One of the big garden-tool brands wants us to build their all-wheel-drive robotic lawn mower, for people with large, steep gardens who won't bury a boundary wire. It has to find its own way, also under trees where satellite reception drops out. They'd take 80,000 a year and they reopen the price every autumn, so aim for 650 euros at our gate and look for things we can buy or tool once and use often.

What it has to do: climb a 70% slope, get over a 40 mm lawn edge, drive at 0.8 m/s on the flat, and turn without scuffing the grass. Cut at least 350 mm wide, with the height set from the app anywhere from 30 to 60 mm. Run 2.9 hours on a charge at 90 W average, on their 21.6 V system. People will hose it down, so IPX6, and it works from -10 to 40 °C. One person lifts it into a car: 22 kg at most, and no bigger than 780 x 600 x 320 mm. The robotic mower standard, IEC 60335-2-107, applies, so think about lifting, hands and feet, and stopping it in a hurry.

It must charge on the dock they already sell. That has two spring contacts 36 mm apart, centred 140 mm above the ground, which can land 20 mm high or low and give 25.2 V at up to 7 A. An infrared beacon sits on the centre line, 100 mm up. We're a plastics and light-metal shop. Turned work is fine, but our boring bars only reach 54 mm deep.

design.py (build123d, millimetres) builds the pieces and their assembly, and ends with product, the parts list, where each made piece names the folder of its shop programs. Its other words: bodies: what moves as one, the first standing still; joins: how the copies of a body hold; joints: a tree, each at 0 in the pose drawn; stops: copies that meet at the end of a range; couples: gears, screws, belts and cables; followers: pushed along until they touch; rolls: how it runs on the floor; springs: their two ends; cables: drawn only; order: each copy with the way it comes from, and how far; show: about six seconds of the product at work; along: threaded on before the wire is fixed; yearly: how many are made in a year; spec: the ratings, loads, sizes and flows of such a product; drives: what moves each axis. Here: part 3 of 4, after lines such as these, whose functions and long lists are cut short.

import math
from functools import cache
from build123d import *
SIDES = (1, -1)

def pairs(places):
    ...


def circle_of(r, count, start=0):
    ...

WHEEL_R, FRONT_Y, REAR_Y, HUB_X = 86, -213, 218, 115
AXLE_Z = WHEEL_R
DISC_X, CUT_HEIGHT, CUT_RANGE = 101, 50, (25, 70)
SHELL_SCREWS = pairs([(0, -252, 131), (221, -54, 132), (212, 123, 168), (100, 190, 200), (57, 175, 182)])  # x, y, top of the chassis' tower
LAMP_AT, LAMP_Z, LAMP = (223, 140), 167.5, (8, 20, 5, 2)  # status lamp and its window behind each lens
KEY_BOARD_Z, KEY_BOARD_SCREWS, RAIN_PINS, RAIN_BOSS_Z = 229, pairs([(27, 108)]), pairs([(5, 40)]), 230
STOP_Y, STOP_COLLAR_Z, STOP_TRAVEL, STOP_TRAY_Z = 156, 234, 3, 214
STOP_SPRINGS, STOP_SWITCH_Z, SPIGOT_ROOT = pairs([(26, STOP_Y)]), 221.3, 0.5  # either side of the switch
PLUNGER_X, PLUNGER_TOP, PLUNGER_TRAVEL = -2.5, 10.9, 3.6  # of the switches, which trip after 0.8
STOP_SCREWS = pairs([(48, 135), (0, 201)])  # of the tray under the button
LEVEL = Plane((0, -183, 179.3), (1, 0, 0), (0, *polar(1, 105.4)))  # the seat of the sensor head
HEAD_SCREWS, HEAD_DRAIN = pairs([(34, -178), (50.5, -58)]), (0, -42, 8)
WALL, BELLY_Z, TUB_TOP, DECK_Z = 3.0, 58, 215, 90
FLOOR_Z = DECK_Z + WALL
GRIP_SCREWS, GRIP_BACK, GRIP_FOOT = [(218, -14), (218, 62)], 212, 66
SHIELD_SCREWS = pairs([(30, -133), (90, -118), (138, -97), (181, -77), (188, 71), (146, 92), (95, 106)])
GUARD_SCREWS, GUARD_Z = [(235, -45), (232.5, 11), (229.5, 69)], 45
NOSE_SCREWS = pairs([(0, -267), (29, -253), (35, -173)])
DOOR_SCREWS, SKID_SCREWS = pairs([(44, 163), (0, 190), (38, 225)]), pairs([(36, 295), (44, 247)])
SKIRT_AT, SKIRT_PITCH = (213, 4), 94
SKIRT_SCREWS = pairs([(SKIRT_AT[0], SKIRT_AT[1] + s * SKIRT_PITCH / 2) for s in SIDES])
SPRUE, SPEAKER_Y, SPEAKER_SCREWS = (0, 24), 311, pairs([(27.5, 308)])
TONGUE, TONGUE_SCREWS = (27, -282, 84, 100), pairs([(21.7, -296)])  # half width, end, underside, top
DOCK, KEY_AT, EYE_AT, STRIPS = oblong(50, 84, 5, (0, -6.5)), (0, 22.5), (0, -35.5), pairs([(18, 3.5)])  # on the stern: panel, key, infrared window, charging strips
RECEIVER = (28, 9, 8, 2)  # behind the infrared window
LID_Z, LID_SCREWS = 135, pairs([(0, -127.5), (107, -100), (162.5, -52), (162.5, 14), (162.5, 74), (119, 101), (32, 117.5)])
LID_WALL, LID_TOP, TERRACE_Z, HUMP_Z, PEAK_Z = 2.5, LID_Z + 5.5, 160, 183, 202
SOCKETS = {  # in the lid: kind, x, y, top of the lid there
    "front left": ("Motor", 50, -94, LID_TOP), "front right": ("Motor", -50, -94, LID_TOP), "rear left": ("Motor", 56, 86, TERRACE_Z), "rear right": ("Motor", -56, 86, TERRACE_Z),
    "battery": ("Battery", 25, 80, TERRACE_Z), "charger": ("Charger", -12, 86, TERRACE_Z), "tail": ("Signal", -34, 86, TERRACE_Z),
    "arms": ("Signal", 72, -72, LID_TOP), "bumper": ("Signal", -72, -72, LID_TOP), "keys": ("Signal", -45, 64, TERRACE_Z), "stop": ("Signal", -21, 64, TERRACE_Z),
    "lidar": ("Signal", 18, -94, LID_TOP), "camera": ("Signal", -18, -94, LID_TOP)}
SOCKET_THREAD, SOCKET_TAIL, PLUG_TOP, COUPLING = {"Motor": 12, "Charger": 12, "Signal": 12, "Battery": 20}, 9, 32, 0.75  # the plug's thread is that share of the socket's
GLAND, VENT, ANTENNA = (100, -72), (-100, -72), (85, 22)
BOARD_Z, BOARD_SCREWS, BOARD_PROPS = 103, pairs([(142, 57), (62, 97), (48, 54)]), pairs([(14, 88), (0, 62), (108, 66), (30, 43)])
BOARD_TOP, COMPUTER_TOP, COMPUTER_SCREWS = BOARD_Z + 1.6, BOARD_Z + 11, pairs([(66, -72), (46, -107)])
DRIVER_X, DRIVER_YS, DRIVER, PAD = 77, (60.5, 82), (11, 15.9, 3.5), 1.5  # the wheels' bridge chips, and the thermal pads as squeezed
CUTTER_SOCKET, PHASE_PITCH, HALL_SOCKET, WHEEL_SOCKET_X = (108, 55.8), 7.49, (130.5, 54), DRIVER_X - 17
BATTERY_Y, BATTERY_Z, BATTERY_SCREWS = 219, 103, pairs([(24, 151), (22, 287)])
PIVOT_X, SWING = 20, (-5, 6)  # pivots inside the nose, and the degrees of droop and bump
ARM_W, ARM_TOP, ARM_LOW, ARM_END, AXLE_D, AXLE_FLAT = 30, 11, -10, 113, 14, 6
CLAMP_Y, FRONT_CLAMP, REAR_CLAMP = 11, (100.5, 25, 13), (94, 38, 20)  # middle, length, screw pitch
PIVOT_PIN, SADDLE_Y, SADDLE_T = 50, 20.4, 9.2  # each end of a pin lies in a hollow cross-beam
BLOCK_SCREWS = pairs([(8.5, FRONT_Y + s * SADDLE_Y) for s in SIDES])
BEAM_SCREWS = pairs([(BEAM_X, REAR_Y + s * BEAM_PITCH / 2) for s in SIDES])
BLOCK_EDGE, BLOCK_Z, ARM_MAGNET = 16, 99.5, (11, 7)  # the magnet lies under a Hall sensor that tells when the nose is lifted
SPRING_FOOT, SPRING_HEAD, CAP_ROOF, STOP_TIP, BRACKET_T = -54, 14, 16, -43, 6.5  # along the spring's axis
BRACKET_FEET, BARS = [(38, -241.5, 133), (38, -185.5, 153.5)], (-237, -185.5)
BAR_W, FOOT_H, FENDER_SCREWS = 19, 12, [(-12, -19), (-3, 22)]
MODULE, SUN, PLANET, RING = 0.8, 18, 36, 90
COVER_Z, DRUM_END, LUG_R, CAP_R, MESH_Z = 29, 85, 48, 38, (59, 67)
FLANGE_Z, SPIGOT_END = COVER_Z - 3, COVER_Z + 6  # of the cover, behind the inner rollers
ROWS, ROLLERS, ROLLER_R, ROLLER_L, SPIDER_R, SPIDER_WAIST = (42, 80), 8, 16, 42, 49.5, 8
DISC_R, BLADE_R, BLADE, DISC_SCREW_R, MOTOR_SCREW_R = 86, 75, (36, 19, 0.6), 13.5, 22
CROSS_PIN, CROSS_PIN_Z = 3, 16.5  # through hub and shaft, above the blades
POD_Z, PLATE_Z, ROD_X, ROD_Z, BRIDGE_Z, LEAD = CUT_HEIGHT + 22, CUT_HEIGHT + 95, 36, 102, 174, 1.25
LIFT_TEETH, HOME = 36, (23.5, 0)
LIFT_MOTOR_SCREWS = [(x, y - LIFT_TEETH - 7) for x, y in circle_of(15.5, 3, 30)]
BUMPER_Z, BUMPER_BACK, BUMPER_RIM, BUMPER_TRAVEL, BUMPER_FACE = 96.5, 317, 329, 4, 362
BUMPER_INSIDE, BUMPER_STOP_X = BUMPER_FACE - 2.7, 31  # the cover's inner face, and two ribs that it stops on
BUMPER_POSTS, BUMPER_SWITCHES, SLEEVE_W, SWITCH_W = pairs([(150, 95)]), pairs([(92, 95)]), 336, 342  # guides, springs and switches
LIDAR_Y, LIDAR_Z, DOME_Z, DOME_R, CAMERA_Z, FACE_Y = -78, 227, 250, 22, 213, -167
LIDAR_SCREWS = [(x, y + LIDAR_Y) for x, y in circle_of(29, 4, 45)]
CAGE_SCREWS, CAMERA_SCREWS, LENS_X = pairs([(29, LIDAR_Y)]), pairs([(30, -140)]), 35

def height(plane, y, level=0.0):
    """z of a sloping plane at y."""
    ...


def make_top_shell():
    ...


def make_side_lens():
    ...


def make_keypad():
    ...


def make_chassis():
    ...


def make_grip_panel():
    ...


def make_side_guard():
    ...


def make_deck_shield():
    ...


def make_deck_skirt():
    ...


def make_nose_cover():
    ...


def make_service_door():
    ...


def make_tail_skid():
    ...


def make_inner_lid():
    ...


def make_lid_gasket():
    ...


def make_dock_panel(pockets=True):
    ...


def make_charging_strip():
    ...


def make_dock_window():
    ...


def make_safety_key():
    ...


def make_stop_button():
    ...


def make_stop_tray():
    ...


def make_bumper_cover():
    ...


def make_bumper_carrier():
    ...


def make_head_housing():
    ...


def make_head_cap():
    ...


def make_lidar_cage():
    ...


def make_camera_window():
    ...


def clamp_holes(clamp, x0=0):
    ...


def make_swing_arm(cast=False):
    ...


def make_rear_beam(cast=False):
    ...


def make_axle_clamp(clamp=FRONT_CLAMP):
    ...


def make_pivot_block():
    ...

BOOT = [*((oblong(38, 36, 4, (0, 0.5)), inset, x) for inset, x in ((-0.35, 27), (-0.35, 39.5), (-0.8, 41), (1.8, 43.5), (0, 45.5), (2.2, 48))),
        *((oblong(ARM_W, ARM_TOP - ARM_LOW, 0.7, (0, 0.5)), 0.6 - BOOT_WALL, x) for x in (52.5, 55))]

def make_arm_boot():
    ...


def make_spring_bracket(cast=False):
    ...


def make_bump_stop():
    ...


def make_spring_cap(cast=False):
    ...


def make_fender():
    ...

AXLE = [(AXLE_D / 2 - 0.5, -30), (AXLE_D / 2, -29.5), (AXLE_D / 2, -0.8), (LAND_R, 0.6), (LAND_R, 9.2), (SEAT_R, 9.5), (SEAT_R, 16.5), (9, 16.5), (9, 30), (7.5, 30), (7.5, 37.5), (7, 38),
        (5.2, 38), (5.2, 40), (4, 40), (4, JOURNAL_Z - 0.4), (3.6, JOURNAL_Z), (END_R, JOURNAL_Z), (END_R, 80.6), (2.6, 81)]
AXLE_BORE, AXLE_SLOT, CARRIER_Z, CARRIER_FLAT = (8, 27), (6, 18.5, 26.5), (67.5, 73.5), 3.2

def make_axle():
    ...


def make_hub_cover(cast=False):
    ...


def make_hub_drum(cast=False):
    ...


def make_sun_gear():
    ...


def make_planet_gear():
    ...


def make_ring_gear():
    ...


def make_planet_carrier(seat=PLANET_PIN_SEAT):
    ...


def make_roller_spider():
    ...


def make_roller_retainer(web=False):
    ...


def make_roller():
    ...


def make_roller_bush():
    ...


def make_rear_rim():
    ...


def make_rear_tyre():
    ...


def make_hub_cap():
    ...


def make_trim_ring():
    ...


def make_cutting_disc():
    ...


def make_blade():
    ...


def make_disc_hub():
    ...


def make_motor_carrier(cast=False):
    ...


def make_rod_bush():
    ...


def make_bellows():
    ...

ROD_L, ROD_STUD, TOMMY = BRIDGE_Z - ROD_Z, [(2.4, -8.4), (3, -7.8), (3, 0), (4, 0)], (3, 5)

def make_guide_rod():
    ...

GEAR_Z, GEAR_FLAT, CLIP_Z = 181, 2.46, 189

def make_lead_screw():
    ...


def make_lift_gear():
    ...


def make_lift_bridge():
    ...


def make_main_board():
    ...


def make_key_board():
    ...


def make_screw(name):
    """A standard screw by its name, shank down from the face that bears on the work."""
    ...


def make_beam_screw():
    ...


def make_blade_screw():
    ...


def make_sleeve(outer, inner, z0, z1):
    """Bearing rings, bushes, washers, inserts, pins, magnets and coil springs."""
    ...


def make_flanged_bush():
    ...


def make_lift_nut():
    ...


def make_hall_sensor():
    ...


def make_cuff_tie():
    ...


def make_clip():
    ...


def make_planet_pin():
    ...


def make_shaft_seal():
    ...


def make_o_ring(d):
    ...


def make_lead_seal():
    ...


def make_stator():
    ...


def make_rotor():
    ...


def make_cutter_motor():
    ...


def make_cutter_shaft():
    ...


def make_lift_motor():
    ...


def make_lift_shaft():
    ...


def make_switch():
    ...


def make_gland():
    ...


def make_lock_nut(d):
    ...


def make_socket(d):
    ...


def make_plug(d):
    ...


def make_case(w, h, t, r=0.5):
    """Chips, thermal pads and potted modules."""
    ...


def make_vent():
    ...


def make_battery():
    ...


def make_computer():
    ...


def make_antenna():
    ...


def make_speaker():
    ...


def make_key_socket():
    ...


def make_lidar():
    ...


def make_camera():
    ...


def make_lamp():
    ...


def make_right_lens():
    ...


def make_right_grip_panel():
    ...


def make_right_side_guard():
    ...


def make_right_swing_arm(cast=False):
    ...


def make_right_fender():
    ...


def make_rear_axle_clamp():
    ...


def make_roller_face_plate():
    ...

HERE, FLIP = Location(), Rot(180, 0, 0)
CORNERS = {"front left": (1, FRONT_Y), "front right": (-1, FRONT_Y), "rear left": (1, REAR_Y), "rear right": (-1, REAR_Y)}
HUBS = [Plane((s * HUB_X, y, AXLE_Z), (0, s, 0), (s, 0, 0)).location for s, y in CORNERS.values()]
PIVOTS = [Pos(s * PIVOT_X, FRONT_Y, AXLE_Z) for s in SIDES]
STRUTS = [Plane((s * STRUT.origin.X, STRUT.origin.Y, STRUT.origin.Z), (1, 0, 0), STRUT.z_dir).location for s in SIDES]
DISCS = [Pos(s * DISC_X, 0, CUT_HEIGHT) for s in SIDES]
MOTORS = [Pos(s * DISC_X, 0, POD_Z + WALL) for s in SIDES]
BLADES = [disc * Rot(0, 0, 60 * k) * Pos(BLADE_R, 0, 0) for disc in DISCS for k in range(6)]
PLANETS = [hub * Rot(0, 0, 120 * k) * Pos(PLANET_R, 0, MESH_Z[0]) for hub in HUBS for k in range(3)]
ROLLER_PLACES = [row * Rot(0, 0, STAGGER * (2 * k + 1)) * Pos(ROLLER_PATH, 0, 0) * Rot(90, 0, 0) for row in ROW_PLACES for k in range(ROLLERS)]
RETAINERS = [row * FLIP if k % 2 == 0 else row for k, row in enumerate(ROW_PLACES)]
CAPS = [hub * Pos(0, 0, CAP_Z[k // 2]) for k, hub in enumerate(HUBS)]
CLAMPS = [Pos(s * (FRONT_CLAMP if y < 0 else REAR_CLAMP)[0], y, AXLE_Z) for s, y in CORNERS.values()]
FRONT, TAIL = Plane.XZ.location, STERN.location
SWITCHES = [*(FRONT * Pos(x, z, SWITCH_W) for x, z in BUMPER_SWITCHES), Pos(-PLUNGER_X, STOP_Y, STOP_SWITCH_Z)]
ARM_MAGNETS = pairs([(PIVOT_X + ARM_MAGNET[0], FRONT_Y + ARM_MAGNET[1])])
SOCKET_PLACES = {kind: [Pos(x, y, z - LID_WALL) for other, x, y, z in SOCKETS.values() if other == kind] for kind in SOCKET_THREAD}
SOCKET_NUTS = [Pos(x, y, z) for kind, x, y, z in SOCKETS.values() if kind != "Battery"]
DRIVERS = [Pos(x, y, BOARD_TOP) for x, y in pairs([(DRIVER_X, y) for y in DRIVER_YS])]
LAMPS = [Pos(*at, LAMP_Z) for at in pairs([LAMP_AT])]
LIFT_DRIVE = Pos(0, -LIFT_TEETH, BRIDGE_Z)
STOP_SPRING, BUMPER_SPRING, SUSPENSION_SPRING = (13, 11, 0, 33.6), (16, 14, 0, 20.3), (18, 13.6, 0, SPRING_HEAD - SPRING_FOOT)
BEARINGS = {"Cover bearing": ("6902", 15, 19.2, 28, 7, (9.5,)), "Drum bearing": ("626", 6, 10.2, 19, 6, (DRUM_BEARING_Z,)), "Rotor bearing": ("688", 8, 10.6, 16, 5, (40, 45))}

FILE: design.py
def down(places, z=0.0, on=HERE):
    return [on * Pos(p[0], p[1], z + sum(p[2:])) for p in places]


def up(places, z=0.0, on=HERE):
    return [place * FLIP for place in down(places, z, on)]


def on_hubs(z=0.0):
    return [hub * Pos(0, 0, z) for hub in HUBS]


SCREWS = {
    "Shell screw": ("TAPPING 3.5x13", up(SHELL_SCREWS, -WALL)),
    "Shield screw": ("TAPPING 3.5x9.5", up(SHIELD_SCREWS, DECK_Z - 2.5)),
    "Belly screw": ("TAPPING 3.5x13", up(NOSE_SCREWS + DOOR_SCREWS + SKID_SCREWS + SKIRT_SCREWS, BELLY_Z - WALL)),
    "Guard screw": ("TAPPING 3.5x13", up(pairs(GUARD_SCREWS), GUARD_Z)),
    "Panel screw": ("TAPPING 3.5x16", up(pairs(GRIP_SCREWS), BELLY_Z)),
    "Tongue screw": ("TAPPING 3.5x25", up(TONGUE_SCREWS, TONGUE[2])),
    "Bracket screw": ("TAPPING 3.5x25", down(pairs(BRACKET_FEET), FOOT_H)),
    "Block screw": ("TAPPING 3.5x13", down(BLOCK_SCREWS, BLOCK_Z + WALL)),
    "Lid screw": ("TAPPING 3.5x13", down(LID_SCREWS, LID_Z + 3)),
    "Board screw": ("TAPPING 3.5x9.5", down(BOARD_SCREWS, BOARD_Z + 1.6) + down(COMPUTER_SCREWS, BOARD_Z + 2)),
    "Battery screw": ("TAPPING 3.5x13", down(BATTERY_SCREWS, BATTERY_Z + 3)),
    "Speaker screw": ("TAPPING 3.5x9.5", down(SPEAKER_SCREWS, BELLY_Z + WALL + 10)),
    "Tray screw": ("TAPPING 3.5x13", up(STOP_SCREWS, STOP_COLLAR_Z - 10.5)),
    "Key board screw": ("TAPPING 2.9x9.5", up(KEY_BOARD_SCREWS, KEY_BOARD_Z - 1.6)),
    "Head screw": ("TAPPING 3.5x13", down([(x, y, height(LEVEL, y, WALL)) for x, y in HEAD_SCREWS], 1.1)),
    "Sensor screw": ("TAPPING 2.9x9.5", up(LIDAR_SCREWS, LIDAR_Z - 3) + up(CAMERA_SCREWS, CAMERA_Z + 5)),
    "Cage screw": ("TAPPING 2.9x13", up(CAGE_SCREWS, 235)),
    "Bumper screw": ("TAPPING 3.5x13", up(BUMPER_POSTS, SLEEVE_W - 1, FRONT)),
    "Spider screw": ("TAPPING 3.5x32", [p for place in RETAINERS for p in down(circle_of(SPIDER_R, ROLLERS), 4, place)]),
    "Clamp screw": ("ISO4762 M4x16", [p for k, place in enumerate(CLAMPS) for c in [(FRONT_CLAMP, REAR_CLAMP)[k // 2]] for p in up(clamp_holes(c, c[0]), -7, place)]),
    "Hub screw": ("ISO4762 M3x8", [p for hub in HUBS for p in up(circle_of(LUG_R, 6), FLANGE_Z, hub)]),
    "Front wheel screw": ("ISO4762 M4x14", [p for cap in CAPS[:2] for p in down(circle_of(CAP_R, 6), 3, cap)]),
    "Rear wheel screw": ("ISO4762 M4x22", [p for cap in CAPS[2:] for p in down(circle_of(CAP_R, 6), 3, cap)]),
    "Fender screw": ("ISO7045 M3x10", [p for s, strut in zip(SIDES, STRUTS) for p in down([(s * u, v) for u, v in FENDER_SCREWS], 3.6, strut)]),
    "Motor screw": ("ISO4762 M4x10", [p for motor in MOTORS for p in up(circle_of(MOTOR_SCREW_R, 4, 45), -WALL, motor)]),
    "Disc screw": ("ISO4762 M4x8", [p for disc in DISCS for p in up(circle_of(DISC_SCREW_R, 3), 3, disc)]),
    "Rod screw": ("ISO4762 M4x10", down(pairs([(ROD_X, 0)]), BRIDGE_Z + 2)),
    "Lift motor screw": ("ISO4762 M3x5", down(LIFT_MOTOR_SCREWS, BRIDGE_Z + 2)),
}


def each(piece, places):
    return [place * piece for place in places]


def screws(name):
    return each(make_screw(SCREWS[name][0]), SCREWS[name][1])


def rings(name, outer):
    size, bore, middle, outside, width, seats = BEARINGS[name]
    return each(make_sleeve(outside, middle + 0.1, 0, width) if outer else make_sleeve(middle, bore, 0, width), [hub * Pos(0, 0, z) for hub in HUBS for z in seats])


if __name__ == "__main__":
    assembly = Compound(children=[
        HERE * make_chassis(),  # Chassis-1
        HERE * make_top_shell(),  # Top shell-1
        HERE * make_side_lens(),  # Left lens-1
        HERE * make_right_lens(),  # Right lens-1
        HERE * make_keypad(),  # Keypad-1
        HERE * make_grip_panel(),  # Left grip panel-1
        HERE * make_right_grip_panel(),  # Right grip panel-1
        HERE * make_side_guard(),  # Left side guard-1
        HERE * make_right_side_guard(),  # Right side guard-1
        HERE * make_deck_shield(),  # Deck shield-1
        *each(make_deck_skirt(), [Pos(s * SKIRT_AT[0], SKIRT_AT[1], BELLY_Z) * Rot(0, 0, 90 - 90 * s) for s in SIDES]),  # Deck skirt
        HERE * make_nose_cover(),  # Nose cover-1
        HERE * make_service_door(),  # Service door-1
        HERE * make_tail_skid(),  # Tail skid-1
        HERE * make_inner_lid(),  # Inner lid-1
        HERE * make_lid_gasket(),  # Lid gasket-1
        *each(make_socket(SOCKET_THREAD["Motor"]), SOCKET_PLACES["Motor"]),  # Motor socket
        *each(make_socket(SOCKET_THREAD["Signal"]), SOCKET_PLACES["Signal"]),  # Signal socket
        *each(make_socket(SOCKET_THREAD["Charger"]), SOCKET_PLACES["Charger"]),  # Charger socket
        *each(make_socket(SOCKET_THREAD["Battery"]), SOCKET_PLACES["Battery"]),  # Battery socket
        *each(make_plug(SOCKET_THREAD["Motor"]), SOCKET_PLACES["Motor"]),  # Motor plug
        *each(make_plug(SOCKET_THREAD["Signal"]), SOCKET_PLACES["Signal"]),  # Signal plug
        *each(make_plug(SOCKET_THREAD["Charger"]), SOCKET_PLACES["Charger"]),  # Charger plug
        *each(make_plug(SOCKET_THREAD["Battery"]), SOCKET_PLACES["Battery"]),  # Battery plug
        *each(make_lock_nut(12), SOCKET_NUTS + down([GLAND, VENT], LID_TOP - LID_WALL - 5)),  # Lock nut
        Pos(*SOCKETS["battery"][1:]) * make_lock_nut(20),  # Battery socket nut-1
        Pos(*GLAND, LID_TOP) * make_gland(),  # Cable gland-1
        Pos(*VENT, LID_TOP) * make_vent(),  # Vent-1
        Pos(*ANTENNA, HUMP_Z) * make_antenna(),  # Satellite antenna-1
        Pos(0, 0, BELLY_Z + WALL) * make_speaker(),  # Speaker-1
        Pos(0, 0, BOARD_Z) * make_main_board(),  # Main board-1
        Pos(0, 0, BOARD_Z) * make_computer(),  # Navigation computer-1
        *each(make_case(*DRIVER), DRIVERS),  # Wheel driver
        *each(make_case(8, 14, PAD), [place * Pos(0, 0, DRIVER[2]) for place in DRIVERS]),  # Driver thermal pad
        Pos(0, -92, COMPUTER_TOP) * make_case(76, 35, PAD),  # Computer thermal pad-1
        *each(make_case(*LAMP), LAMPS),  # Status lamp
        Pos(0, 0, BATTERY_Z) * make_battery(),  # Battery-1
        TAIL * make_dock_panel(),  # Dock panel-1
        *each(make_charging_strip(), down(STRIPS, 0, TAIL)),  # Charging strip
        TAIL * Pos(*EYE_AT) * make_dock_window(),  # Dock window-1
        TAIL * Pos(*EYE_AT, 0.4 - RECEIVER[2]) * make_case(*RECEIVER),  # Dock receiver-1
        TAIL * Pos(*KEY_AT) * make_key_socket(),  # Key switch-1
        TAIL * Pos(*KEY_AT) * make_safety_key(),  # Safety key-1
        Pos(0, 0, KEY_BOARD_Z - 1.6) * make_key_board(),  # Key board-1
        *each(make_sleeve(4, 0, 0, 12), down(RAIN_PINS, 225)),  # Rain pin
        HERE * make_stop_button(),  # Stop button-1
        HERE * make_stop_tray(),  # Stop tray-1
        *each(make_sleeve(*STOP_SPRING), down(STOP_SPRINGS, STOP_TRAY_Z + 2.2)),  # Stop spring
        *each(make_switch(), SWITCHES),  # Microswitch
        *each(make_sleeve(2, 0, 6, PLUNGER_TOP), [place * Pos(PLUNGER_X, 0, 0) for place in SWITCHES]),  # Switch plunger
        HERE * make_bumper_carrier(),  # Bumper carrier-1
        HERE * make_bumper_cover(),  # Bumper cover-1
        *each(make_sleeve(*BUMPER_SPRING), down(BUMPER_POSTS, SLEEVE_W + 3, FRONT)),  # Bumper spring
        *each(make_sleeve(12, 4.3, 0, 1), down(BUMPER_POSTS, SLEEVE_W - 1, FRONT)),  # Bumper washer
        HERE * make_head_housing(),  # Head housing-1
        HERE * make_head_cap(),  # Head cap-1
        Pos(0, LIDAR_Y, DOME_Z) * make_lidar_cage(),  # Lidar cage-1
        Pos(0, LIDAR_Y, LIDAR_Z) * make_lidar(),  # Lidar-1
        HERE * make_camera(),  # Stereo camera-1
        FRONT * Pos(0, CAMERA_Z + 4, -FACE_Y) * make_lamp(),  # Lamp-1
        FRONT * Pos(0, 0, -FACE_Y - 2.2) * make_camera_window(),  # Camera window-1
        PIVOTS[0] * make_swing_arm(),  # Left swing arm-1
        PIVOTS[1] * make_right_swing_arm(),  # Right swing arm-1
        *each(make_sleeve(10, 8.04, 5, 15), [pivot * Rot(90 * s, 0, 0) for pivot in PIVOTS for s in SIDES]),  # Arm bush
        *each(make_sleeve(8, 0, 0, PIVOT_PIN), [pivot * Rot(90, 0, 0) * Pos(0, 0, -PIVOT_PIN / 2) for pivot in PIVOTS]),  # Pivot pin
        Pos(0, FRONT_Y, AXLE_Z) * make_pivot_block(),  # Pivot block-1
        *each(make_arm_boot(), [PIVOTS[0], PIVOTS[1] * Rot(0, 0, 180)]),  # Arm boot
        *each(make_hall_sensor(), down(ARM_MAGNETS, BLOCK_Z + 6)),  # Arm sensor
        *each(make_sleeve(6, 0, 0, 3), down(ARM_MAGNETS, AXLE_Z + ARM_TOP - 3)),  # Arm magnet
        HERE * make_spring_bracket(),  # Spring bracket-1
        *each(make_bump_stop(), STRUTS),  # Bump stop
        *each(make_spring_cap(), STRUTS),  # Spring cap
        *each(make_sleeve(*SUSPENSION_SPRING), [strut * Pos(0, 0, SPRING_FOOT) for strut in STRUTS]),  # Suspension spring
        STRUTS[0] * make_fender(),  # Left fender-1
        STRUTS[1] * make_right_fender(),  # Right fender-1
        Pos(0, REAR_Y, AXLE_Z) * make_rear_beam(),  # Rear beam-1
        *each(make_axle_clamp(), CLAMPS[:2]),  # Front axle clamp
        *each(make_rear_axle_clamp(), CLAMPS[2:]),  # Rear axle clamp
        *each(make_axle(), HUBS),  # Axle
        *each(make_lead_seal(), on_hubs(AXLE[0][1])),  # Lead seal
        *each(make_stator(), HUBS),  # Wheel stator
        *each(make_rotor(), HUBS),  # Wheel rotor
        *each(make_sun_gear(), HUBS),  # Sun gear
        *each(make_planet_gear(), [place * Rot(0, 0, 180 / PLANET) for place in PLANETS]),  # Planet gear
        *each(make_planet_pin(), [place * Pos(0, 0, -0.3) for place in PLANETS]),  # Planet pin
        *each(make_planet_carrier(), on_hubs(CARRIER_Z[0])),  # Planet carrier
        *each(make_ring_gear(), on_hubs(MESH_Z[0])),  # Ring gear
        *each(make_hub_drum(), HUBS),  # Hub drum
        *each(make_hub_cover(), HUBS),  # Hub cover
        *each(make_shaft_seal(), [place * FLIP for place in on_hubs(9)]),  # Shaft seal
        *each(make_o_ring(81), on_hubs(COVER_Z + 0.6)),  # Hub O-ring
        *rings("Cover bearing", False),  # Cover bearing inner ring
        *rings("Cover bearing", True),  # Cover bearing outer ring
        *rings("Drum bearing", False),  # Drum bearing inner ring
        *rings("Drum bearing", True),  # Drum bearing outer ring
        *rings("Rotor bearing", False),  # Rotor bearing inner ring
        *rings("Rotor bearing", True),  # Rotor bearing outer ring
        *each(make_roller_spider(), [place * FLIP for place in RETAINERS]),  # Roller spider
        *each(make_roller_retainer(), RETAINERS[::2]),  # Roller retainer
        *each(make_roller_face_plate(), RETAINERS[1::2]),  # Roller face plate
        *each(make_roller(), ROLLER_PLACES),  # Roller
        *each(make_roller_bush(), ROLLER_PLACES),  # Roller bush
        *each(make_sleeve(5, 0, 0, 55), [place * Pos(0, 0, -27.5) for place in ROLLER_PLACES]),  # Roller pin
        *each(make_rear_rim(), HUBS[2:]),  # Rear rim
        *each(make_rear_tyre(), HUBS[2:]),  # Rear tyre
        *each(make_hub_cap(), CAPS),  # Hub cap
        *each(make_trim_ring(), CAPS),  # Trim ring
        HERE * make_motor_carrier(),  # Motor carrier-1
        *each(make_rod_bush(), down(pairs([(ROD_X, 0)]))),  # Rod bush
        *each(make_o_ring(51), [motor * Pos(0, 0, -0.6) for motor in MOTORS]),  # Motor O-ring
        *each(make_cutter_motor(), MOTORS),  # Cutter motor
        *each(make_cutter_shaft(), MOTORS),  # Cutter shaft
        *each(make_disc_hub(), DISCS),  # Disc hub
        *each(make_sleeve(CROSS_PIN, 1.8, 0, 20), [disc * FRONT * Pos(0, CROSS_PIN_Z, -10) for disc in DISCS]),  # Hub pin
        *each(make_cutting_disc(), DISCS),  # Cutting disc
        *each(make_sleeve(5, 4, -6, 0), [place * Pos(0, 0, 1) * FLIP for place in BLADES]),  # Blade insert
        *each(make_blade(), [place * Pos(0, 0, BLADE[2]) * FLIP for place in BLADES]),  # Blade
        *each(make_blade_screw(), [place * FLIP for place in BLADES]),  # Blade screw
        *each(make_bellows(), down(pairs([(DISC_X, 0)]), FLOOR_Z)),  # Bellows
        *each(make_cuff_tie(), [place for z in (FLOOR_Z + 0.2, PLATE_Z - 2.7) for place in down(pairs([(DISC_X, 0)]), z)]),  # Bellows clamp
        *each(make_sleeve(7, 6, -9, 0), down(pairs([(ROD_X, 0)]), ROD_Z)),  # Rod insert
        *each(make_guide_rod(), down(pairs([(ROD_X, 0)]), ROD_Z)),  # Guide rod
        HERE * make_lead_screw(),  # Lead screw-1
        Pos(0, 0, PLATE_Z + WALL) * make_lift_nut(),  # Lift nut-1
        *each(make_flanged_bush(), [Pos(0, 0, ROD_Z), Pos(0, 0, BRIDGE_Z) * FLIP]),  # Screw bush
        Pos(0, 0, BRIDGE_Z) * make_lift_bridge(),  # Lift bridge-1
        LIFT_DRIVE * make_lift_motor(),  # Lift motor-1
        LIFT_DRIVE * Rot(0, 0, 180 / LIFT_TEETH) * make_lift_shaft(),  # Lift motor shaft-1
        *each(make_lift_gear(), [Pos(0, 0, GEAR_Z), Pos(0, -LIFT_TEETH, GEAR_Z) * Rot(0, 0, 180 / LIFT_TEETH)]),  # Lift gear
        Pos(0, 0, CLIP_Z) * make_clip(),  # Gear clip-1
        Pos(*HOME, BRIDGE_Z + 2) * make_hall_sensor(),  # Home sensor-1
        Pos(*HOME, PLATE_Z) * make_sleeve(6, 0, 0, 3),  # Home magnet-1
        *screws("Shell screw"),  # Shell screw
        *screws("Shield screw"),  # Shield screw
        *screws("Belly screw"),  # Belly screw
        *screws("Guard screw"),  # Guard screw
        *screws("Panel screw"),  # Panel screw
        *screws("Tongue screw"),  # Tongue screw
        *screws("Bracket screw"),  # Bracket screw
        *screws("Block screw"),  # Block screw
        *screws("Lid screw"),  # Lid screw
        *screws("Board screw"),  # Board screw
        *screws("Battery screw"),  # Battery screw
        *screws("Speaker screw"),  # Speaker screw
        *screws("Tray screw"),  # Tray screw
        *screws("Key board screw"),  # Key board screw
        *screws("Head screw"),  # Head screw
        *screws("Sensor screw"),  # Sensor screw
        *screws("Cage screw"),  # Cage screw
        *screws("Bumper screw"),  # Bumper screw
        *screws("Spider screw"),  # Spider screw
        *each(make_beam_screw(), up(BEAM_SCREWS, AXLE_Z + ARM_LOW - WALL)),  # Beam screw
        *screws("Clamp screw"),  # Clamp screw
        *screws("Hub screw"),  # Hub screw
        *screws("Front wheel screw"),  # Front wheel screw
        *screws("Rear wheel screw"),  # Rear wheel screw
        *screws("Fender screw"),  # Fender screw
        *screws("Motor screw"),  # Motor screw
        *screws("Disc screw"),  # Disc screw
        *screws("Rod screw"),  # Rod screw
        *screws("Lift motor screw"),  # Lift motor screw
    ])


def named(name, numbers):
    return [f"{name}-{k}" for k in numbers]


def share(name, count, k):
    """The k-th set, from 0, of count copies."""
    return named(name, range(k * count + 1, (k + 1) * count + 1))


def all_of(name):
    return share(name, len(SCREWS[name][1]), 0)


def made(folder, material, finish, **more):
    return {"folder": folder, "material": material, "finish": finish, **more}


def bought(name, material, finish, grams, **more):
    return {"bought": name, "material": material, "finish": finish, "grams": grams, **more}


def lock(name, size):
    """Socket screws are locked; those of wheels and hubs by a nylon patch, so that no liquid lock, which cracks ASA, comes near the hub caps."""
    return "" if not size.startswith("ISO4762") else " with nylon patch" if name in ("Hub screw", "Front wheel screw", "Rear wheel screw") else " with thread lock"


def thread(d, pitch, at, z0, z1, male=False):
    return {"male": male, "d": d, "pitch": pitch, "from": [*at, z0], "to": [*at, z1]}


WHITE, CHARCOAL, BLACK, ORANGE, GREY = "#f4f4f2 plastic", "#38393b plastic", "#1b1b1c plastic", "#f07818 plastic", "#9a9c9d paint"
CAST, NYLON, TUB = "aluminium A380", "PA6-GF30", "PP-GF30"
HUB_MOTOR = "frameless outer-rotor brushless motor 70 x 18, N35SH magnets, M400-50A stack, 21.6 V, 560 rpm, 0.82 N m at 3.2 A, peak 1.3 N m at 5 A, with Hall sensor encoder"
CUTTER_MOTOR = "brushless motor 57 x 62, 21.6 V 165 W 3000 rpm, sealed ball bearings, IP65, shaft 8 with a cross hole of 3, with Hall sensor encoder"
LIFT_MOTOR = "gear motor 37 mm, 24 V, 200 rpm, 0.18 N m, with encoder and suppression capacitors"
CAMERA = "stereo camera module 2 x 1080p, 70 mm base, with LED lamp, IP67, 5 V 3 W"
MICROSWITCH = "sealed long-stroke microswitch 20 x 10 x 6.4, trips at 0.8 of 3.6, 30 V 0.1 A, IP67, with potted leads"
POLES = {"Motor": "3 poles of 8 A and 5 of 2 A", "Signal": "12 poles of 1.5 A", "Charger": "2 poles of 12 A", "Battery": "2 poles of 50 A"}
PIECES = {
    "Chassis": made("chassis", TUB, CHARCOAL),
    "Top shell": made("top_shell", "ASA", WHITE),
    **{f"{side} {name}": made(f"{side.lower()}_{name.replace(' ', '_')}", material, finish) for side in ("Left", "Right") for name, material, finish in (
        ("lens", "PC", "#b01822 plastic"), ("grip panel", "PC-ABS", BLACK), ("side guard", "PP", ORANGE), ("fender", "PC", "clear"),
        ("swing arm", CAST, "#3a3b3c paint"))},
    "Spring bracket": made("spring_bracket", CAST, GREY, threads=[
        {"male": False, "d": 24, "pitch": 1.5, "from": list(strut.position), "to": list((strut * Pos(0, 0, -BRACKET_T)).position)} for strut in STRUTS]),
    "Spring cap": made("spring_cap", CAST, GREY, threads=[thread(24, 1.5, (0, 0), -2.5, -8, True)]),
    "Guide rod": made("guide_rod", "stainless steel 303", "stainless steel", threads=[thread(6, 1, (0, 0), -2, ROD_STUD[0][1], True)]),
    "Lead screw": made("lead_screw", "stainless steel 303", "stainless steel", threads=[thread(8, LEAD, (0, 0), 105, 172.1, True)]),
    **{name: made(name.lower().replace(" ", "_"), material, finish) for name, material, finish in (
        ("Keypad", "TPU", "#c4c5c6 plastic"), ("Deck shield", "PP", CHARCOAL), ("Nose cover", TUB, CHARCOAL), ("Service door", TUB, CHARCOAL),
        ("Tail skid", TUB, CHARCOAL), ("Deck skirt", "PP", BLACK), ("Inner lid", CAST, "#2a2a2b paint"), ("Lid gasket", "silicone", "#c8502a rubber"), ("Main board", "FR4", "green"),
        ("Key board", "FR4", "green"), ("Dock panel", TUB, CHARCOAL), ("Charging strip", "brass C260", "nickel"), ("Dock window", "PP", "#14090b plastic"),
        ("Safety key", "PC-ABS", ORANGE), ("Stop button", "PC", "#b01822 plastic"), ("Stop tray", "PC-ABS", BLACK), ("Stop spring", "stainless steel 304", "stainless steel"),
        ("Bumper carrier", "PC-ABS", BLACK), ("Bumper cover", "ASA", WHITE), ("Bumper spring", "stainless steel 304", "stainless steel"),
        ("Head housing", CAST, GREY), ("Head cap", "ASA", WHITE), ("Lidar cage", CAST, GREY), ("Camera window", "PC", "#101012 plastic"),
        ("Pivot block", NYLON, BLACK), ("Bump stop", "PA6", BLACK), ("Arm boot", "rubber EPDM", "black rubber"), ("Suspension spring", "spring steel", "#b02020 paint"),
        ("Rear beam", CAST, "#3a3b3c paint"), ("Front axle clamp", CAST, "#3a3b3c paint"), ("Rear axle clamp", CAST, "#3a3b3c paint"),
        ("Axle", "stainless steel 420", "stainless steel"), ("Sun gear", "case-hardening steel 16MnCr5", "steel"), ("Planet gear", "acetal (POM)", "#ece8dc plastic"),
        ("Planet carrier", "sintered steel", "steel"), ("Ring gear", "sintered steel", "steel"), ("Hub drum", CAST, "#2a2a2b paint"), ("Hub cover", CAST, "#2a2a2b paint"),
        ("Roller spider", NYLON, CHARCOAL), ("Roller retainer", NYLON, CHARCOAL), ("Roller face plate", NYLON, CHARCOAL), ("Roller", "rubber NR", "black rubber"),
        ("Roller bush", "PA6", BLACK), ("Rear rim", NYLON, BLACK), ("Rear tyre", "rubber NR", "black rubber"), ("Hub cap", "ASA", CHARCOAL), ("Trim ring", "ASA", WHITE),
        ("Motor carrier", CAST, "#2a2a2b paint"), ("Rod bush", "acetal (POM)", "#ece8dc plastic"), ("Disc hub", "aluminium 6061-T6", "#3a3b3c anodised aluminium"), ("Cutting disc", NYLON, CHARCOAL),
        ("Blade", "stainless steel 420", "stainless steel"), ("Bellows", "rubber EPDM", "black rubber"),
        ("Lift bridge", "galvanised steel DX51D", "zinc steel"), ("Lift gear", "acetal (POM)", "#ece8dc plastic"))},
    **{name: {"bought": size + lock(name, size), "finish": "stainless steel"} for name, (size, places) in SCREWS.items()},
    # Every ball bearing is the greased type with two rubber seals (2RS), drawn as its two rings
    **{f"{name} {ring} ring": {"bought": f"BEARING {size[0]}"} for name, size in BEARINGS.items() for ring in ("inner", "outer")},
    "Cable gland": {"bought": "GLAND M12", "finish": BLACK},
    **{f"{kind} socket": bought(f"circular panel socket M{d} x 1.5, keyed, {POLES[kind]}, rear mount with sealing ring, IP67, with lead", "PA6", BLACK, d * d // 18,
                                threads=[thread(d, 1.5, (0, 0), 0, 9, True), thread(COUPLING * d, 1, (0, 0), 9, 2)]) for kind, d in SOCKET_THREAD.items()},
    **{f"{kind} plug": bought(f"circular cable plug, keyed, {POLES[kind]}, moulded on, IP67", "PA6", BLACK, d * d // 24, threads=[thread(COUPLING * d, 1, (0, 0), 9, 2, True)]) for kind, d in SOCKET_THREAD.items()},
    "Lock nut": bought("lock nut M12 x 1.5 for glands and sockets", "PA6", BLACK, 1, threads=[thread(12, 1.5, (0, 0), 0, 5)]),
    "Battery socket nut": bought("lock nut M20 x 1.5 for glands and sockets", "PA6", BLACK, 2, threads=[thread(20, 1.5, (0, 0), 0, 5)]),
    "Wheel driver": bought("motor driver chip DRV8432, HSSOP-36 with its heat slug on top", "epoxy", BLACK, 2),
    "Driver thermal pad": bought("thermal pad 8 x 14 x 2, 6 W/mK, self-adhesive", "silicone", "#8fa3b8 rubber", 0.4),
    "Computer thermal pad": bought("thermal pad 76 x 35 x 2, 6 W/mK, self-adhesive", "silicone", "#8fa3b8 rubber", 10),
    "Status lamp": bought("potted LED module 20 x 8 x 5, 12 V 0.5 W, IP67", "PC", "#e8e4da plastic", 1.2),
    "Dock receiver": bought("potted infrared receiver with two eyes, 38 kHz, 3.3 V, IP67", "PC", BLACK, 3),
    "Hub pin": bought("spring pin ISO 8752 3 x 20, stainless", "stainless spring steel 301", "stainless steel", 0.7),
    "Beam screw": bought("socket cap screw M4 x 16 with captive washer 9, with thread lock", "stainless steel 304", "stainless steel", 2.8, threads=[thread(4, 0.7, (0, 0), 0, -15.2, True)]),
    "Vent": bought("pressure vent M12 x 1.5 with membrane, IP68", "PA6", BLACK, 3, threads=[thread(12, 1.5, (0, 0), 0, -8, True)]),
    "Satellite antenna": bought("combined RTK GNSS, 4G and Wi-Fi antenna 44 x 44, active 3.3 V, potted IP67, self-adhesive", "ceramic", "#d8d2c0 plastic", 45),
    "Speaker": bought("waterproof boxed speaker 44 x 15, 8 ohm 2 W, with two lugs", "ABS", BLACK, 10),
    "Navigation computer": bought("computing module 10 TOPS with heat spreader, 4G, Wi-Fi, Bluetooth and RTK receiver, 12 V 10 W", "aluminium", "#30343a anodised aluminium", 130),
    "Battery": bought("lithium-ion battery pack 6S4P 21.6 V 14 Ah 302 Wh, 25 A, peak 45 A for 1 s, IP67, with protection board and thermistor", "PC-ABS V0", "#2f7a45 plastic", 1500),
    "Key switch": bought("snap-in safety key switch 30 V 30 A", "PA6", BLACK, 8),
    "Rain pin": {"bought": "ISO2338 4x12", "finish": "stainless steel"},
    "Microswitch": bought(MICROSWITCH, "PBT", BLACK, 1.6),
    "Switch plunger": bought(MICROSWITCH, "PBT", "red plastic", 0.02),

    "Bumper washer": bought("large washer ISO 7093 M4, 4.3 x 12 x 1", "stainless steel 304", "stainless steel", 0.8),
    "Lidar": bought("3D LiDAR scanner 360 x 59 degrees, 70 m, IP67, 12 V 6 W", "aluminium", "#16303f plastic", 200),
    "Stereo camera": bought(CAMERA, "aluminium", BLACK, 40),
    "Lamp": bought(CAMERA, "PC", "#e8e4da plastic", 1),
    "Arm bush": bought("plain bush 8 x 10 x 10, plastic", "filled PA6", CHARCOAL, 0.4),
    "Pivot pin": {"bought": f"ISO2338 8x{PIVOT_PIN}", "finish": "stainless steel"},
    "Roller pin": {"bought": "ISO2338 5x55", "finish": "stainless steel"},
    "Wheel stator": bought(HUB_MOTOR, "steel", "copper", 330),
    "Wheel rotor": bought(HUB_MOTOR, "steel", "zinc steel", 220),
    "Planet pin": bought("headed dowel pin 5 m6 x 15, hardened and ground", "steel", "steel", 3),
    "Shaft seal": bought("rotary shaft seal 15 x 26 x 7, type A, nbr", "rubber", "black rubber", 5.5),
    "Hub O-ring": {"bought": "ORING 81x1.5"},
    "Motor O-ring": {"bought": "ORING 51x1.5"},
    "Lead seal": bought("single-wire seal for a lead of 4 in a bore of 8, three ribs, silicone", "silicone", "black rubber", 0.5),
    "Cutter motor": bought(CUTTER_MOTOR, "aluminium", "#303030 anodised aluminium", 770, threads=[thread(4, 0.7, at, 0, 8) for at in circle_of(MOTOR_SCREW_R, 4, 45)]),
    "Cutter shaft": bought(CUTTER_MOTOR, "steel", "steel", 31),
    "Blade insert": {"bought": "INSERT M4x6"},
    "Rod insert": {"bought": "INSERT M6x9"},
    "Blade screw": bought("shouldered blade screw M4 x 6, shoulder 5 x 1, with thread lock", "stainless steel 304", "stainless steel", 1.8, threads=[thread(4, 0.7, (0, 0), -1, -7, True)]),
    "Lift nut": bought("knurled brass nut M8 x 14.5 with flange, press-in", "brass", "brass", 4.6, threads=[thread(8, LEAD, (0, 0), 0, -14.5)]),
    "Bellows clamp": bought("cable tie 2.5 x 300", "PA6", BLACK, 0.8),
    "Gear clip": {"bought": "DIN6799 4", "finish": "stainless steel", "flexible": True},
    "Screw bush": bought("flanged plain bush 6 x 8 x 6, flange 12, plastic", "filled PA6", CHARCOAL, 0.3),
    "Lift motor": bought(LIFT_MOTOR, "steel", "zinc steel", 165, threads=[thread(3, 0.5, (x, y - 7), 0, -4.5) for x, y in circle_of(15.5, 6, 30)]),
    "Lift motor shaft": bought(LIFT_MOTOR, "steel", "steel", 7),
    "Home sensor": bought("Hall home switch 6 x 10 with collar, 3.3 V", "PA6", BLACK, 2),
    "Arm sensor": bought("linear Hall sensor 6 x 10 with collar, potted, 3.3 V", "PA6", BLACK, 2),
    **{f"{name} magnet": {"bought": "MAGNET 6x3"} for name in ("Home", "Arm")},
}

X, Y, Z = (1, 0, 0), (0, 1, 0), (0, 0, 1)
UP, DOWN, FORE, AFT = Z, (0, 0, -1), (0, -1, 0), Y
HANDS = ("left", "right")
BODIES, JOINS, JOINTS, COUPLES, DRIVES, STOPS, FOLLOWERS, TYRES = {"frame": ["Chassis-1"]}, [], [], [], [], [], [], []


def spot(place, *at):
    return [round(c, 3) for c in (place * Pos(*at or (0, 0, 0))).position]


def way(place):
    return [round(c, 5) for c in place.z_axis.direction]


def joint(name, kind, on, copies, at, axis, **more):
    BODIES[name] = copies
    JOINTS.append({"name": name, "type": kind, "on": on, "moves": name, "at": list(at), "axis": list(axis), **more})


def join(how, host, *guests):
    JOINS.extend([guest, host, how] for guest in guests)


def put(copies, direction=None, travel=60, **more):
    return {"put": [copies] if isinstance(copies, str) else copies, **({"from": list(direction), "travel": travel} if direction else {}), **more}


def group(name, *steps):
    return {"group": name, "steps": list(steps)}


def bearing(name, k):
    return [f"{name} bearing inner ring-{k}", f"{name} bearing outer ring-{k}"]


# Front suspension: each arm swings on its own pin, between a rib of the chassis and the bump stop in its spring.
# On the lawn the body rises and falls with the arm
for k, (hand, s) in enumerate(zip(HANDS, SIDES)):
    arm = f"{hand.title()} swing arm-1"
    joint(f"{hand} arm", "hinge", "frame", [arm, *share("Arm bush", 2, k), f"Arm magnet-{k + 1}", f"Front axle clamp-{k + 1}", *share("Clamp screw", 4, k)], spot(PIVOTS[k]), (0, -s, 0), range=list(SWING), lifted=True)
    STOPS += [{"joint": f"{hand} arm", "at": at, "between": [arm, other]} for at, other in zip(SWING, ("Chassis-1", f"Bump stop-{k + 1}"))]
    join("press", arm, *share("Arm bush", 2, k))
    join("press", "Chassis-1", f"Arm boot-{k + 1}")
    join("glue", arm, f"Arm magnet-{k + 1}")
    join("glue", "Pivot block-1", f"Arm sensor-{k + 1}")

# Hubs: the rotor's sun drives three planets on the fixed axle, and these the ring in the drum, 5 to 1
WHEELS = []
for k, (corner, (s, y)) in enumerate(CORNERS.items()):
    n, hub, outward, inward = k + 1, HUBS[k], (s, 0, 0), (-s, 0, 0)
    mount, wheel, rotor = f"{HANDS[k]} arm" if y < 0 else "frame", f"{corner} wheel", f"{corner} rotor"
    axle, drum, cover, cap, carrier = (f"{name}-{n}" for name in ("Axle", "Hub drum", "Hub cover", "Hub cap", "Planet carrier"))
    inner = [f"Cover bearing inner ring-{n}", f"Drum bearing inner ring-{n}", *share("Rotor bearing inner ring", 2, k)]
    planets, pins = share("Planet gear", 3, k), share("Planet pin", 3, k)
    bolts = share("Front wheel screw" if y < 0 else "Rear wheel screw", 6, k % 2)
    BODIES[mount] += [axle, f"Lead seal-{n}", f"Wheel stator-{n}", carrier, *pins, *inner]
    joint(wheel, "hinge", mount, [drum, cover, cap, *bolts, *share("Hub screw", 6, k), *(f"{name}-{n}" for name in (
        "Ring gear", "Shaft seal", "Hub O-ring", "Cover bearing outer ring", "Drum bearing outer ring", "Trim ring"))], spot(hub), X)
    joint(rotor, "hinge", mount, [f"Wheel rotor-{n}", f"Sun gear-{n}", *share("Rotor bearing outer ring", 2, k)], spot(hub), X)
    for j, planet in enumerate(planets):
        joint(f"{corner} planet {j + 1}", "hinge", mount, [planet], spot(PLANETS[3 * k + j]), X)
        COUPLES.append({"follows": f"{corner} planet {j + 1}", "drive": wheel, "ratio": RING / PLANET, "between": [planet, f"Ring gear-{n}"]})
    COUPLES.append({"follows": rotor, "drive": f"{corner} planet 1", "ratio": -PLANET / SUN, "between": [f"Sun gear-{n}", planets[0]]})
    DRIVES.append({"joint": wheel, "by": [f"Wheel stator-{n}", f"Wheel rotor-{n}"], "rated": 3.8, "peak": 6, "speed": 666})
    join("press", axle, f"Lead seal-{n}", f"Wheel stator-{n}", carrier, *inner[2:])
    join("glue", axle, *inner[:2])
    join("press", carrier, *pins)
    join("press", f"Wheel rotor-{n}", f"Sun gear-{n}", *share("Rotor bearing outer ring", 2, k))
    join("press", drum, f"Drum bearing outer ring-{n}")
    join("glue", drum, f"Ring gear-{n}")
    join("press", cover, f"Shaft seal-{n}", f"Cover bearing outer ring-{n}")
    join("glue", cap, f"Trim ring-{n}")
    WHEELS += [
        group(f"cover {n}", put(cover), put(f"Shaft seal-{n}", outward), put(bearing("Cover", n), outward), put(f"Hub O-ring-{n}", outward, 20)),
        group(rotor, put(f"Wheel rotor-{n}"), put(bearing("Rotor", 2 * n), inward), put(bearing("Rotor", 2 * n - 1), inward), put(f"Sun gear-{n}", outward, 20)),
        group(f"planets {n}", put(carrier), put(planets, inward, 20), put(pins, inward, 30)),
        group(f"drum {n}", put(drum), put(bearing("Drum", n), inward), put(f"Ring gear-{n}", inward)),
        group(f"cap {n}", put(cap), put(f"Trim ring-{n}", outward, 20))]
    if y < 0:  # two rows of eight rollers, which turn on pins that are pinched between spider and retainer
        rollers = range(2 * ROLLERS * k + 1, 2 * ROLLERS * n + 1)
        spiders, screw_sets = share("Roller spider", 2, k), [share("Spider screw", ROLLERS, 2 * k + j) for j in (0, 1)]
        BODIES[wheel] += [*spiders, f"Roller retainer-{n}", f"Roller face plate-{n}", *sum(screw_sets, []), *named("Roller pin", rollers)]
        for j in rollers:
            place = ROLLER_PLACES[j - 1]
            joint(f"roller {j}", "hinge", wheel, [f"{name}-{j}" for name in ("Roller", "Roller bush")], spot(place), way(place))
            join("overmould", f"Roller bush-{j}", f"Roller-{j}")
            WHEELS.append(group(f"roller {j}", put(f"Roller bush-{j}"), put(f"Roller-{j}", way(place)), put(f"Roller pin-{j}", way(place))))
        WHEELS.append(group(f"tread {n}", put(spiders[0]), put(spiders[1], outward), *(put(f"@roller {j}", inward, 40) for j in rollers[:ROLLERS]),
                            put(f"Roller retainer-{n}", inward), put(screw_sets[0], inward), *(put(f"@roller {j}", outward, 40) for j in rollers[ROLLERS:]),
                            put(f"Roller face plate-{n}", outward), put(screw_sets[1], outward)))
        TYRES.append([wheel, *named("Roller", rollers)])
    else:
        BODIES[wheel] += [f"Rear rim-{k - 1}", f"Rear tyre-{k - 1}"]
        join("press", f"Rear rim-{k - 1}", f"Rear tyre-{k - 1}")
        WHEELS.append(group(f"tread {n}", put(f"Rear rim-{k - 1}"), put(f"Rear tyre-{k - 1}", outward, 100)))
        TYRES.append([wheel, f"Rear tyre-{k - 1}"])
    WHEELS.append(group(wheel, put(axle), put(f"@cover {n}", inward, 80), put(f"Wheel stator-{n}", outward), put(f"Lead seal-{n}", inward, 20), put(f"@{rotor}", outward), put(f"@planets {n}", outward, 40),
                        put(f"@drum {n}", outward), put(share("Hub screw", 6, k), inward, 30), put(f"@tread {n}", outward, 100), put(f"@cap {n}", outward, 30), put(bolts, outward, 40)))

# Cutting unit: a self-locking screw lifts the carrier of both motors along two rods
LIFT_RANGE = [z - CUT_HEIGHT for z in CUT_RANGE]
joint("lift", "slide", "frame", ["Motor carrier-1", "Lift nut-1", "Home magnet-1", *named("Rod bush", (1, 2)), *named("Cutter motor", (1, 2)), *named("Motor O-ring", (1, 2)), *all_of("Motor screw"),
                                 *named("Bellows clamp", (3, 4))], (0, 0, PLATE_Z), Z, range=LIFT_RANGE)
STOPS += [{"joint": "lift", "at": at, "between": ["Motor carrier-1", other]} for at, other in zip(LIFT_RANGE, ("Chassis-1", "Lift bridge-1"))]
joint("lead screw", "hinge", "frame", ["Lead screw-1", "Lift gear-1", "Gear clip-1"], (0, 0, GEAR_Z), Z)
joint("lift pinion", "hinge", "frame", ["Lift motor shaft-1", "Lift gear-2"], spot(LIFT_DRIVE), Z)
COUPLES += [{"follows": "lead screw", "drive": "lift", "ratio": -360 / LEAD, "between": ["Lead screw-1", "Lift nut-1"]},
            {"follows": "lift pinion", "drive": "lead screw", "ratio": -1, "between": ["Lift gear-2", "Lift gear-1"]}]
DRIVES.append({"joint": "lift", "by": ["Lift motor-1", "Lift motor shaft-1"], "rated": 110, "peak": 220, "speed": 3.7})
join("press", "Motor carrier-1", "Lift nut-1", "Rod bush-1", "Rod bush-2")  # the nut is knurled; the brass inserts in plastic are knurled and melted in
join("glue", "Motor carrier-1", "Home magnet-1")
join("press", "Lift motor shaft-1", "Lift gear-2")
join("press", "Lift bridge-1", "Screw bush-2")
join("glue", "Lift bridge-1", "Home sensor-1")
join("press", "Chassis-1", "Screw bush-1", "Rod insert-1", "Rod insert-2", "Bellows-1", "Bellows-2")
for n in (1, 2):
    join("clamp", f"Bellows-{n}", f"Bellows clamp-{n}")  # clamps 3 and 4 hold the upper cuffs on the carrier in the same way
CUTTERS = []
for k, hand in enumerate(HANDS):
    n, disc = k + 1, f"{hand} disc"
    joint(disc, "hinge", "lift", [*(f"{name}-{n}" for name in ("Cutter shaft", "Disc hub", "Hub pin", "Cutting disc")),
                                  *share("Disc screw", 3, k), *share("Blade insert", 6, k), *share("Blade screw", 6, k)], spot(DISCS[k]), Z)
    DRIVES.append({"joint": disc, "by": [f"Cutter motor-{n}", f"Cutter shaft-{n}"], "rated": 0.53, "peak": 0.75, "speed": 18000})
    join("press", f"Hub pin-{n}", f"Disc hub-{n}", f"Cutter shaft-{n}")
    join("press", f"Cutting disc-{n}", *share("Blade insert", 6, k))
    for j in range(6 * k, 6 * n):
        joint(f"blade {j + 1}", "hinge", disc, [f"Blade-{j + 1}"], spot(BLADES[j]), Z)
    CUTTERS.append(group(disc, put(f"Cutting disc-{n}"), *(put(share(name, 6, k), DOWN, 20) for name in ("Blade insert", "Blade", "Blade screw"))))

# Bumper and stop button: each is sprung outward and works a microswitch
joint("bumper", "slide", "frame", ["Bumper cover-1", *all_of("Bumper screw"), *named("Bumper washer", (1, 2))], (0, -BUMPER_FACE, BUMPER_Z), Y, range=[0, BUMPER_TRAVEL])
joint("stop", "slide", "frame", ["Stop button-1"], (0, STOP_Y, STOP_COLLAR_Z), DOWN, range=[0, STOP_TRAVEL])
STOPS += [{"joint": "bumper", "at": 0, "between": ["Bumper washer-1", "Bumper carrier-1"]}, {"joint": "bumper", "at": BUMPER_TRAVEL, "between": ["Bumper cover-1", "Bumper carrier-1"]},
          {"joint": "stop", "at": 0, "between": ["Stop button-1", "Top shell-1"]}, {"joint": "stop", "at": STOP_TRAVEL, "between": ["Stop button-1", "Stop tray-1"]}]
for k, (place, pusher, seat) in enumerate(zip(SWITCHES, ["Bumper cover-1"] * 2 + ["Stop button-1"], ["Bumper carrier-1"] * 2 + ["Stop tray-1"])):
    joint(f"plunger {k + 1}", "slide", "frame", [f"Switch plunger-{k + 1}"], spot(place, PLUNGER_X, 0, 8), way(place), range=[-PLUNGER_TRAVEL, 0])
    FOLLOWERS.append({"joint": f"plunger {k + 1}", "between": [f"Switch plunger-{k + 1}", pusher], "toward": 1})
    join("glue", seat, f"Microswitch-{k + 1}")

join("glue", "Top shell-1", "Left lens-1", "Right lens-1", "Keypad-1", "Rain pin-1", "Rain pin-2")
join("glue", "Inner lid-1", "Satellite antenna-1")
join("press", "Chassis-1", "Status lamp-1", "Status lamp-2")
join("press", "Dock window-1", "Dock receiver-1")
join("glue", "Navigation computer-1", "Computer thermal pad-1")
for n in range(1, len(DRIVERS) + 1):
    join("solder", "Main board-1", f"Wheel driver-{n}")
    join("glue", f"Wheel driver-{n}", f"Driver thermal pad-{n}")
join("glue", "Head housing-1", "Camera window-1")
join("weld", "Chassis-1", "Dock panel-1")
join("weld", "Dock panel-1", "Dock window-1")
for n in (1, 2):
    join("overmould", f"Charging strip-{n}", "Dock panel-1")
join("press", "Dock panel-1", "Key switch-1")  # it snaps in by its own latches
join("press", "Key switch-1", "Safety key-1")  # the switch's spring holds the key, which is pulled out by hand

SPRINGS = [
    *({"copy": f"Suspension spring-{k + 1}", "from": [f"{hand} arm", spot(STRUTS[k], 0, 0, SPRING_FOOT)], "to": ["frame", spot(STRUTS[k], 0, 0, SPRING_HEAD)]} for k, hand in enumerate(HANDS)),
    *({"copy": f"Bumper spring-{k + 1}", "from": ["frame", [x, -SLEEVE_W - 3, z]], "to": ["bumper", [x, -BUMPER_INSIDE, z]]} for k, (x, z) in enumerate(BUMPER_POSTS)),
    *({"copy": f"Stop spring-{k + 1}", "from": ["frame", [*at, STOP_TRAY_Z + 2.2]], "to": ["stop", [*at, 249.8]]} for k, at in enumerate(STOP_SPRINGS)),
    *({"copy": f"Arm boot-{k + 1}", "from": ["frame", spot(PIVOTS[k], s * BOOT[0][2], 0, 0)], "to": [f"{HANDS[k]} arm", spot(PIVOTS[k], s * BOOT[-1][2], 0, 0)]} for k, s in enumerate(SIDES)),
    *({"copy": f"Bellows-{k + 1}", "from": ["frame", [s * DISC_X, 0, FLOOR_Z]], "to": ["lift", [s * DISC_X, 0, PLATE_Z]]} for k, s in enumerate(SIDES))]

ASTERN, STRUT_UP, BOTH = way(TAIL), way(STRUTS[0]), (1, 2)
PLUGS = {name: f"{kind} plug-{SOCKET_PLACES[kind].index(Pos(x, y, z - LID_WALL)) + 1}" for name, (kind, x, y, z) in SOCKETS.items()}
NUTS = share("Lock nut", len(SOCKET_NUTS) + 2, 0)


def plug_in(*names):
    return put([PLUGS[name] for name in names], UP, 70)


ORDER = [
    *WHEELS, *CUTTERS,
    group("carrier", put("Motor carrier-1"), put("Lift nut-1", DOWN, 30), put(named("Rod bush", BOTH), UP, 40), put("Home magnet-1", UP, 30), put(named("Motor O-ring", BOTH), UP, 90),
          *(put([f"Cutter motor-{n}", f"Cutter shaft-{n}"], UP, 110) for n in BOTH), put(all_of("Motor screw"), DOWN, 30), put("Lead screw-1", UP)),
    group("bridge", put("Lift bridge-1"), put("Screw bush-2", DOWN, 20), put("Home sensor-1", UP, 20), put(["Lift motor-1", "Lift motor shaft-1"], DOWN, 40), put(all_of("Lift motor screw"), UP, 20)),
    group("dock", put("Dock panel-1"), put(named("Charging strip", BOTH), ASTERN, 30), put(["Dock window-1", "Key switch-1"], ASTERN, 30), put("Dock receiver-1", [-c for c in ASTERN], 30)),
    group("pivot", put("Pivot block-1"), put(named("Arm sensor", BOTH), UP, 20)),
    group("lid", put("Inner lid-1"), put("Lid gasket-1", DOWN, 20), put([plug.replace("plug", "socket") for plug in PLUGS.values()], DOWN), put([*NUTS[:-2], "Battery socket nut-1"], UP, 70),
          put(["Cable gland-1", "Vent-1"], UP, 80), put(NUTS[-2:], DOWN, 40), put("Satellite antenna-1", UP, 30)),
    group("board", put("Main board-1"), put(share("Wheel driver", len(DRIVERS), 0), UP, 20), put(share("Driver thermal pad", len(DRIVERS), 0), UP, 20)),
    group("tray", put("Stop tray-1"), put(["Microswitch-3", "Switch plunger-3"], UP, 30), put(named("Stop spring", BOTH), UP, 30)),
    group("shell", put("Top shell-1"), put(["Left lens-1", "Right lens-1", "Keypad-1", "Rain pin-1", "Rain pin-2"], UP, 90), put("Key board-1", DOWN, 130), put(all_of("Key board screw"), DOWN, 130),
          put("Stop button-1", DOWN, 150), put("@tray", DOWN, 150), put(all_of("Tray screw"), DOWN, 130)),
    group("head", put("Head housing-1"), put(["Stereo camera-1", "Lamp-1"], FORE), put("Camera window-1", FORE, 30), put("Head cap-1", UP, 30), put("Lidar cage-1", UP, 30),
          put(all_of("Cage screw"), DOWN, 80), put("Lidar-1", DOWN, 100), put(all_of("Sensor screw"), DOWN)),
    group("bumper", put("Bumper carrier-1"), *(put([f"Microswitch-{n}", f"Switch plunger-{n}"], FORE, 30) for n in BOTH), put(named("Bumper spring", BOTH), FORE, 30),
          put("Bumper cover-1", FORE, 40), put(named("Bumper washer", BOTH), AFT), put(all_of("Bumper screw"), AFT)),
    put("Chassis-1"), put("Speaker-1", UP, 170), put(all_of("Speaker screw"), UP, 170), put("@dock", ASTERN, 40), put("Rear beam-1", X, 360), put(share("Beam screw", len(BEAM_SCREWS), 0), DOWN), put(named("Status lamp", BOTH), UP),
    *(step for k, (hand, s) in enumerate(zip(HANDS, SIDES)) for step in (
        group(f"{hand} arm", put(f"{hand.title()} swing arm-1"), put(f"Arm bush-{2 * k + 1}", FORE, 30), put(f"Arm bush-{2 * k + 2}", AFT, 30), put(f"Arm magnet-{k + 1}", UP, 20)),
        put(f"Arm boot-{k + 1}", (s, 0, 0), 220), put(f"@{hand} arm", (s, 0, 0), 250), put(f"Pivot pin-{k + 1}", path=[[0, PIVOT_PIN / 2 + 16, 0], [0, 0, 150]]),
        put(f"{hand.title()} grip panel-1", (s, 0, 0)))),
    put(all_of("Panel screw"), DOWN, 40), put("@pivot", UP, 150), put(all_of("Block screw"), UP, 150),
    put("Spring bracket-1", UP, 100), put(all_of("Bracket screw"), UP, 100),
    put(named("Suspension spring", BOTH), STRUT_UP, 130), put(named("Bump stop", BOTH), STRUT_UP, 130), put(named("Spring cap", BOTH), STRUT_UP, 80),  # the caps with thread lock
    put(["Rod insert-1", "Rod insert-2", "Screw bush-1", "Bellows-1", "Bellows-2"], UP, 130), put(named("Guide rod", BOTH), UP, 130),  # the rods with thread lock
    put("@board", UP, 130), put("Navigation computer-1", UP, 130), put(all_of("Board screw"), UP, 130), put("Computer thermal pad-1", UP, 130),
    put("@carrier", UP, 170), put(share("Bellows clamp", 4, 0), in_place="tied"), put("@bridge", UP, 110), put(all_of("Rod screw"), UP), put("Lift gear-1", UP), put("Lift gear-2", UP), put("Gear clip-1", (-1, 0, 0), 25),
    put("Battery-1", UP, 130), put(all_of("Battery screw"), UP, 130),
    put("@lid", UP, 100), put(all_of("Lid screw"), UP, 100),  # the sockets' leads are plugged into the boards while the lid is held 70 above its seat
    *(put(f"@{corner} wheel", (s, 0, 0), 200) for corner, (s, y) in CORNERS.items()),
    put([*named("Front axle clamp", BOTH), *named("Rear axle clamp", BOTH)], DOWN, 90), put(all_of("Clamp screw"), DOWN, 100),
    put("@bumper", FORE), put(all_of("Tongue screw"), DOWN, 110), plug_in(*CORNERS, "bumper", "arms", "charger", "tail"),
    plug_in("keys", "stop"), plug_in("battery"), put("@shell", UP, 150), put(all_of("Shell screw"), DOWN, 180),  # the shell's leads let it be held 120 up
    plug_in("lidar", "camera"), put("@head", UP, 80), put(all_of("Head screw"), UP, 90),  # through the shell's well
    put("Deck shield-1", DOWN), put(all_of("Shield screw"), DOWN), put(named("Disc hub", BOTH), DOWN, 40), put(named("Hub pin", BOTH), path=[[0, -32, 0], [0, 0, -40]]),
    *(put(name, DOWN, 30) for name in ("Nose cover-1", "Service door-1", "Tail skid-1", named("Deck skirt", BOTH))), put(all_of("Belly screw"), DOWN, 30),
    put(["Left fender-1", "Right fender-1"], STRUT_UP, 150), put(all_of("Fender screw"), STRUT_UP, 130),
    *(put(f"@{hand} disc", DOWN) for hand in HANDS), put(all_of("Disc screw"), DOWN),
    put(["Left side guard-1", "Right side guard-1"], DOWN, 90), put(all_of("Guard screw"), DOWN), put("Safety key-1", ASTERN, 30)]

# Electrics
# Rails: VBAT 21.6 V from the battery through two cores of 4 mm2 and a 30 A fuse; VMOT 21.6 V from VBAT through the cut-off MOSFET; VSYS 21.6 V 1.5 A from VBAT
# through the power latch; 12 V 3 A and 3.3 V 2 A from converters on VSYS. The controller measures every motor's current and holds their sum to 25 A;
# all peaks together are 45 A, which plugs and cores bear, and the fuse for the second that they last.
# The power key or the charger sets the latch and the controller holds it; it lets go on the power key, a low battery or a pulled safety key, and 40 uA remain.
# Wheel motors (3.2 A, 5 A peak): a three-phase bridge chip and a shunt each, driven with sine waves from the Hall encoder, whose cores share the lead.
# Cutter motors (8 A, 12 A peak): three half-bridges each, driven in six steps; three cores of 1.5 mm2 and the encoder's lead.
# Lift motor (1 A) with its encoder: H-bridge on VMOT, lift lead. Home sensor, two arm sensors and two bumper switches: inputs of the controller, a lead each.
# Stop switch and safety key lie in series in the gate drive of the cut-off, a sealed loop of 11 mA, so that either takes VMOT away without the controller. The controller
# senses each of them and VMOT, and keeps it off until the start key is pressed; 0.1 A from the 12 V rail keeps the bridges alive meanwhile, to brake by shorting the windings.
# Lifting shows as both arms on their lower stops, as a wheel that takes no current, or as tilt.
# Key board (keys, rain pins): 3.3 V and serial line, with its leads soldered in. Tail socket: key switch, infrared receiver, speaker and both status lamps.
# Charging strips: 25.2 V 7 A through the charger socket, an ideal diode and a 10 A fuse to the battery.
# Navigation computer: 12 V and serial line from the main board; it feeds lidar, camera and antenna through their leads.
# Heat: drivers and computer (13 W) give theirs to the lid, which stands 20 K over the air; the cutter motors give theirs to the deck through their pods.
# Both boards are varnished after soldering. The keyed plugs on the main board and the computer are left out
PHASES = (-PHASE_PITCH, 0, PHASE_PITCH)


def lead(d, *stations, hand=1):
    """A cable through stations (point, direction), on the frame unless a body is named first."""
    flip = lambda v: [hand * v[0], *v[1:]]
    return {"d": d, "finish": "black rubber", "through": [[at[0] if at[2:] else "frame", flip(at[-2]), flip(at[-1])] for at in stations]}


def to_plug(name, dx=0.0, dy=0.0):
    kind, x, y, z = SOCKETS[name]
    return (x + dx, y + dy, z - LID_WALL + PLUG_TOP), DOWN


def from_socket(name, dx=0.0):
    kind, x, y, z = SOCKETS[name]
    return (x + dx, y, z - LID_WALL - SOCKET_TAIL), DOWN


def to_board(at, plug, dx=0.0):
    """Down into a plug of that height on the main board."""
    return [((at[0] + dx, at[1], BOARD_TOP + z), DOWN) for z in (plug, 0)]
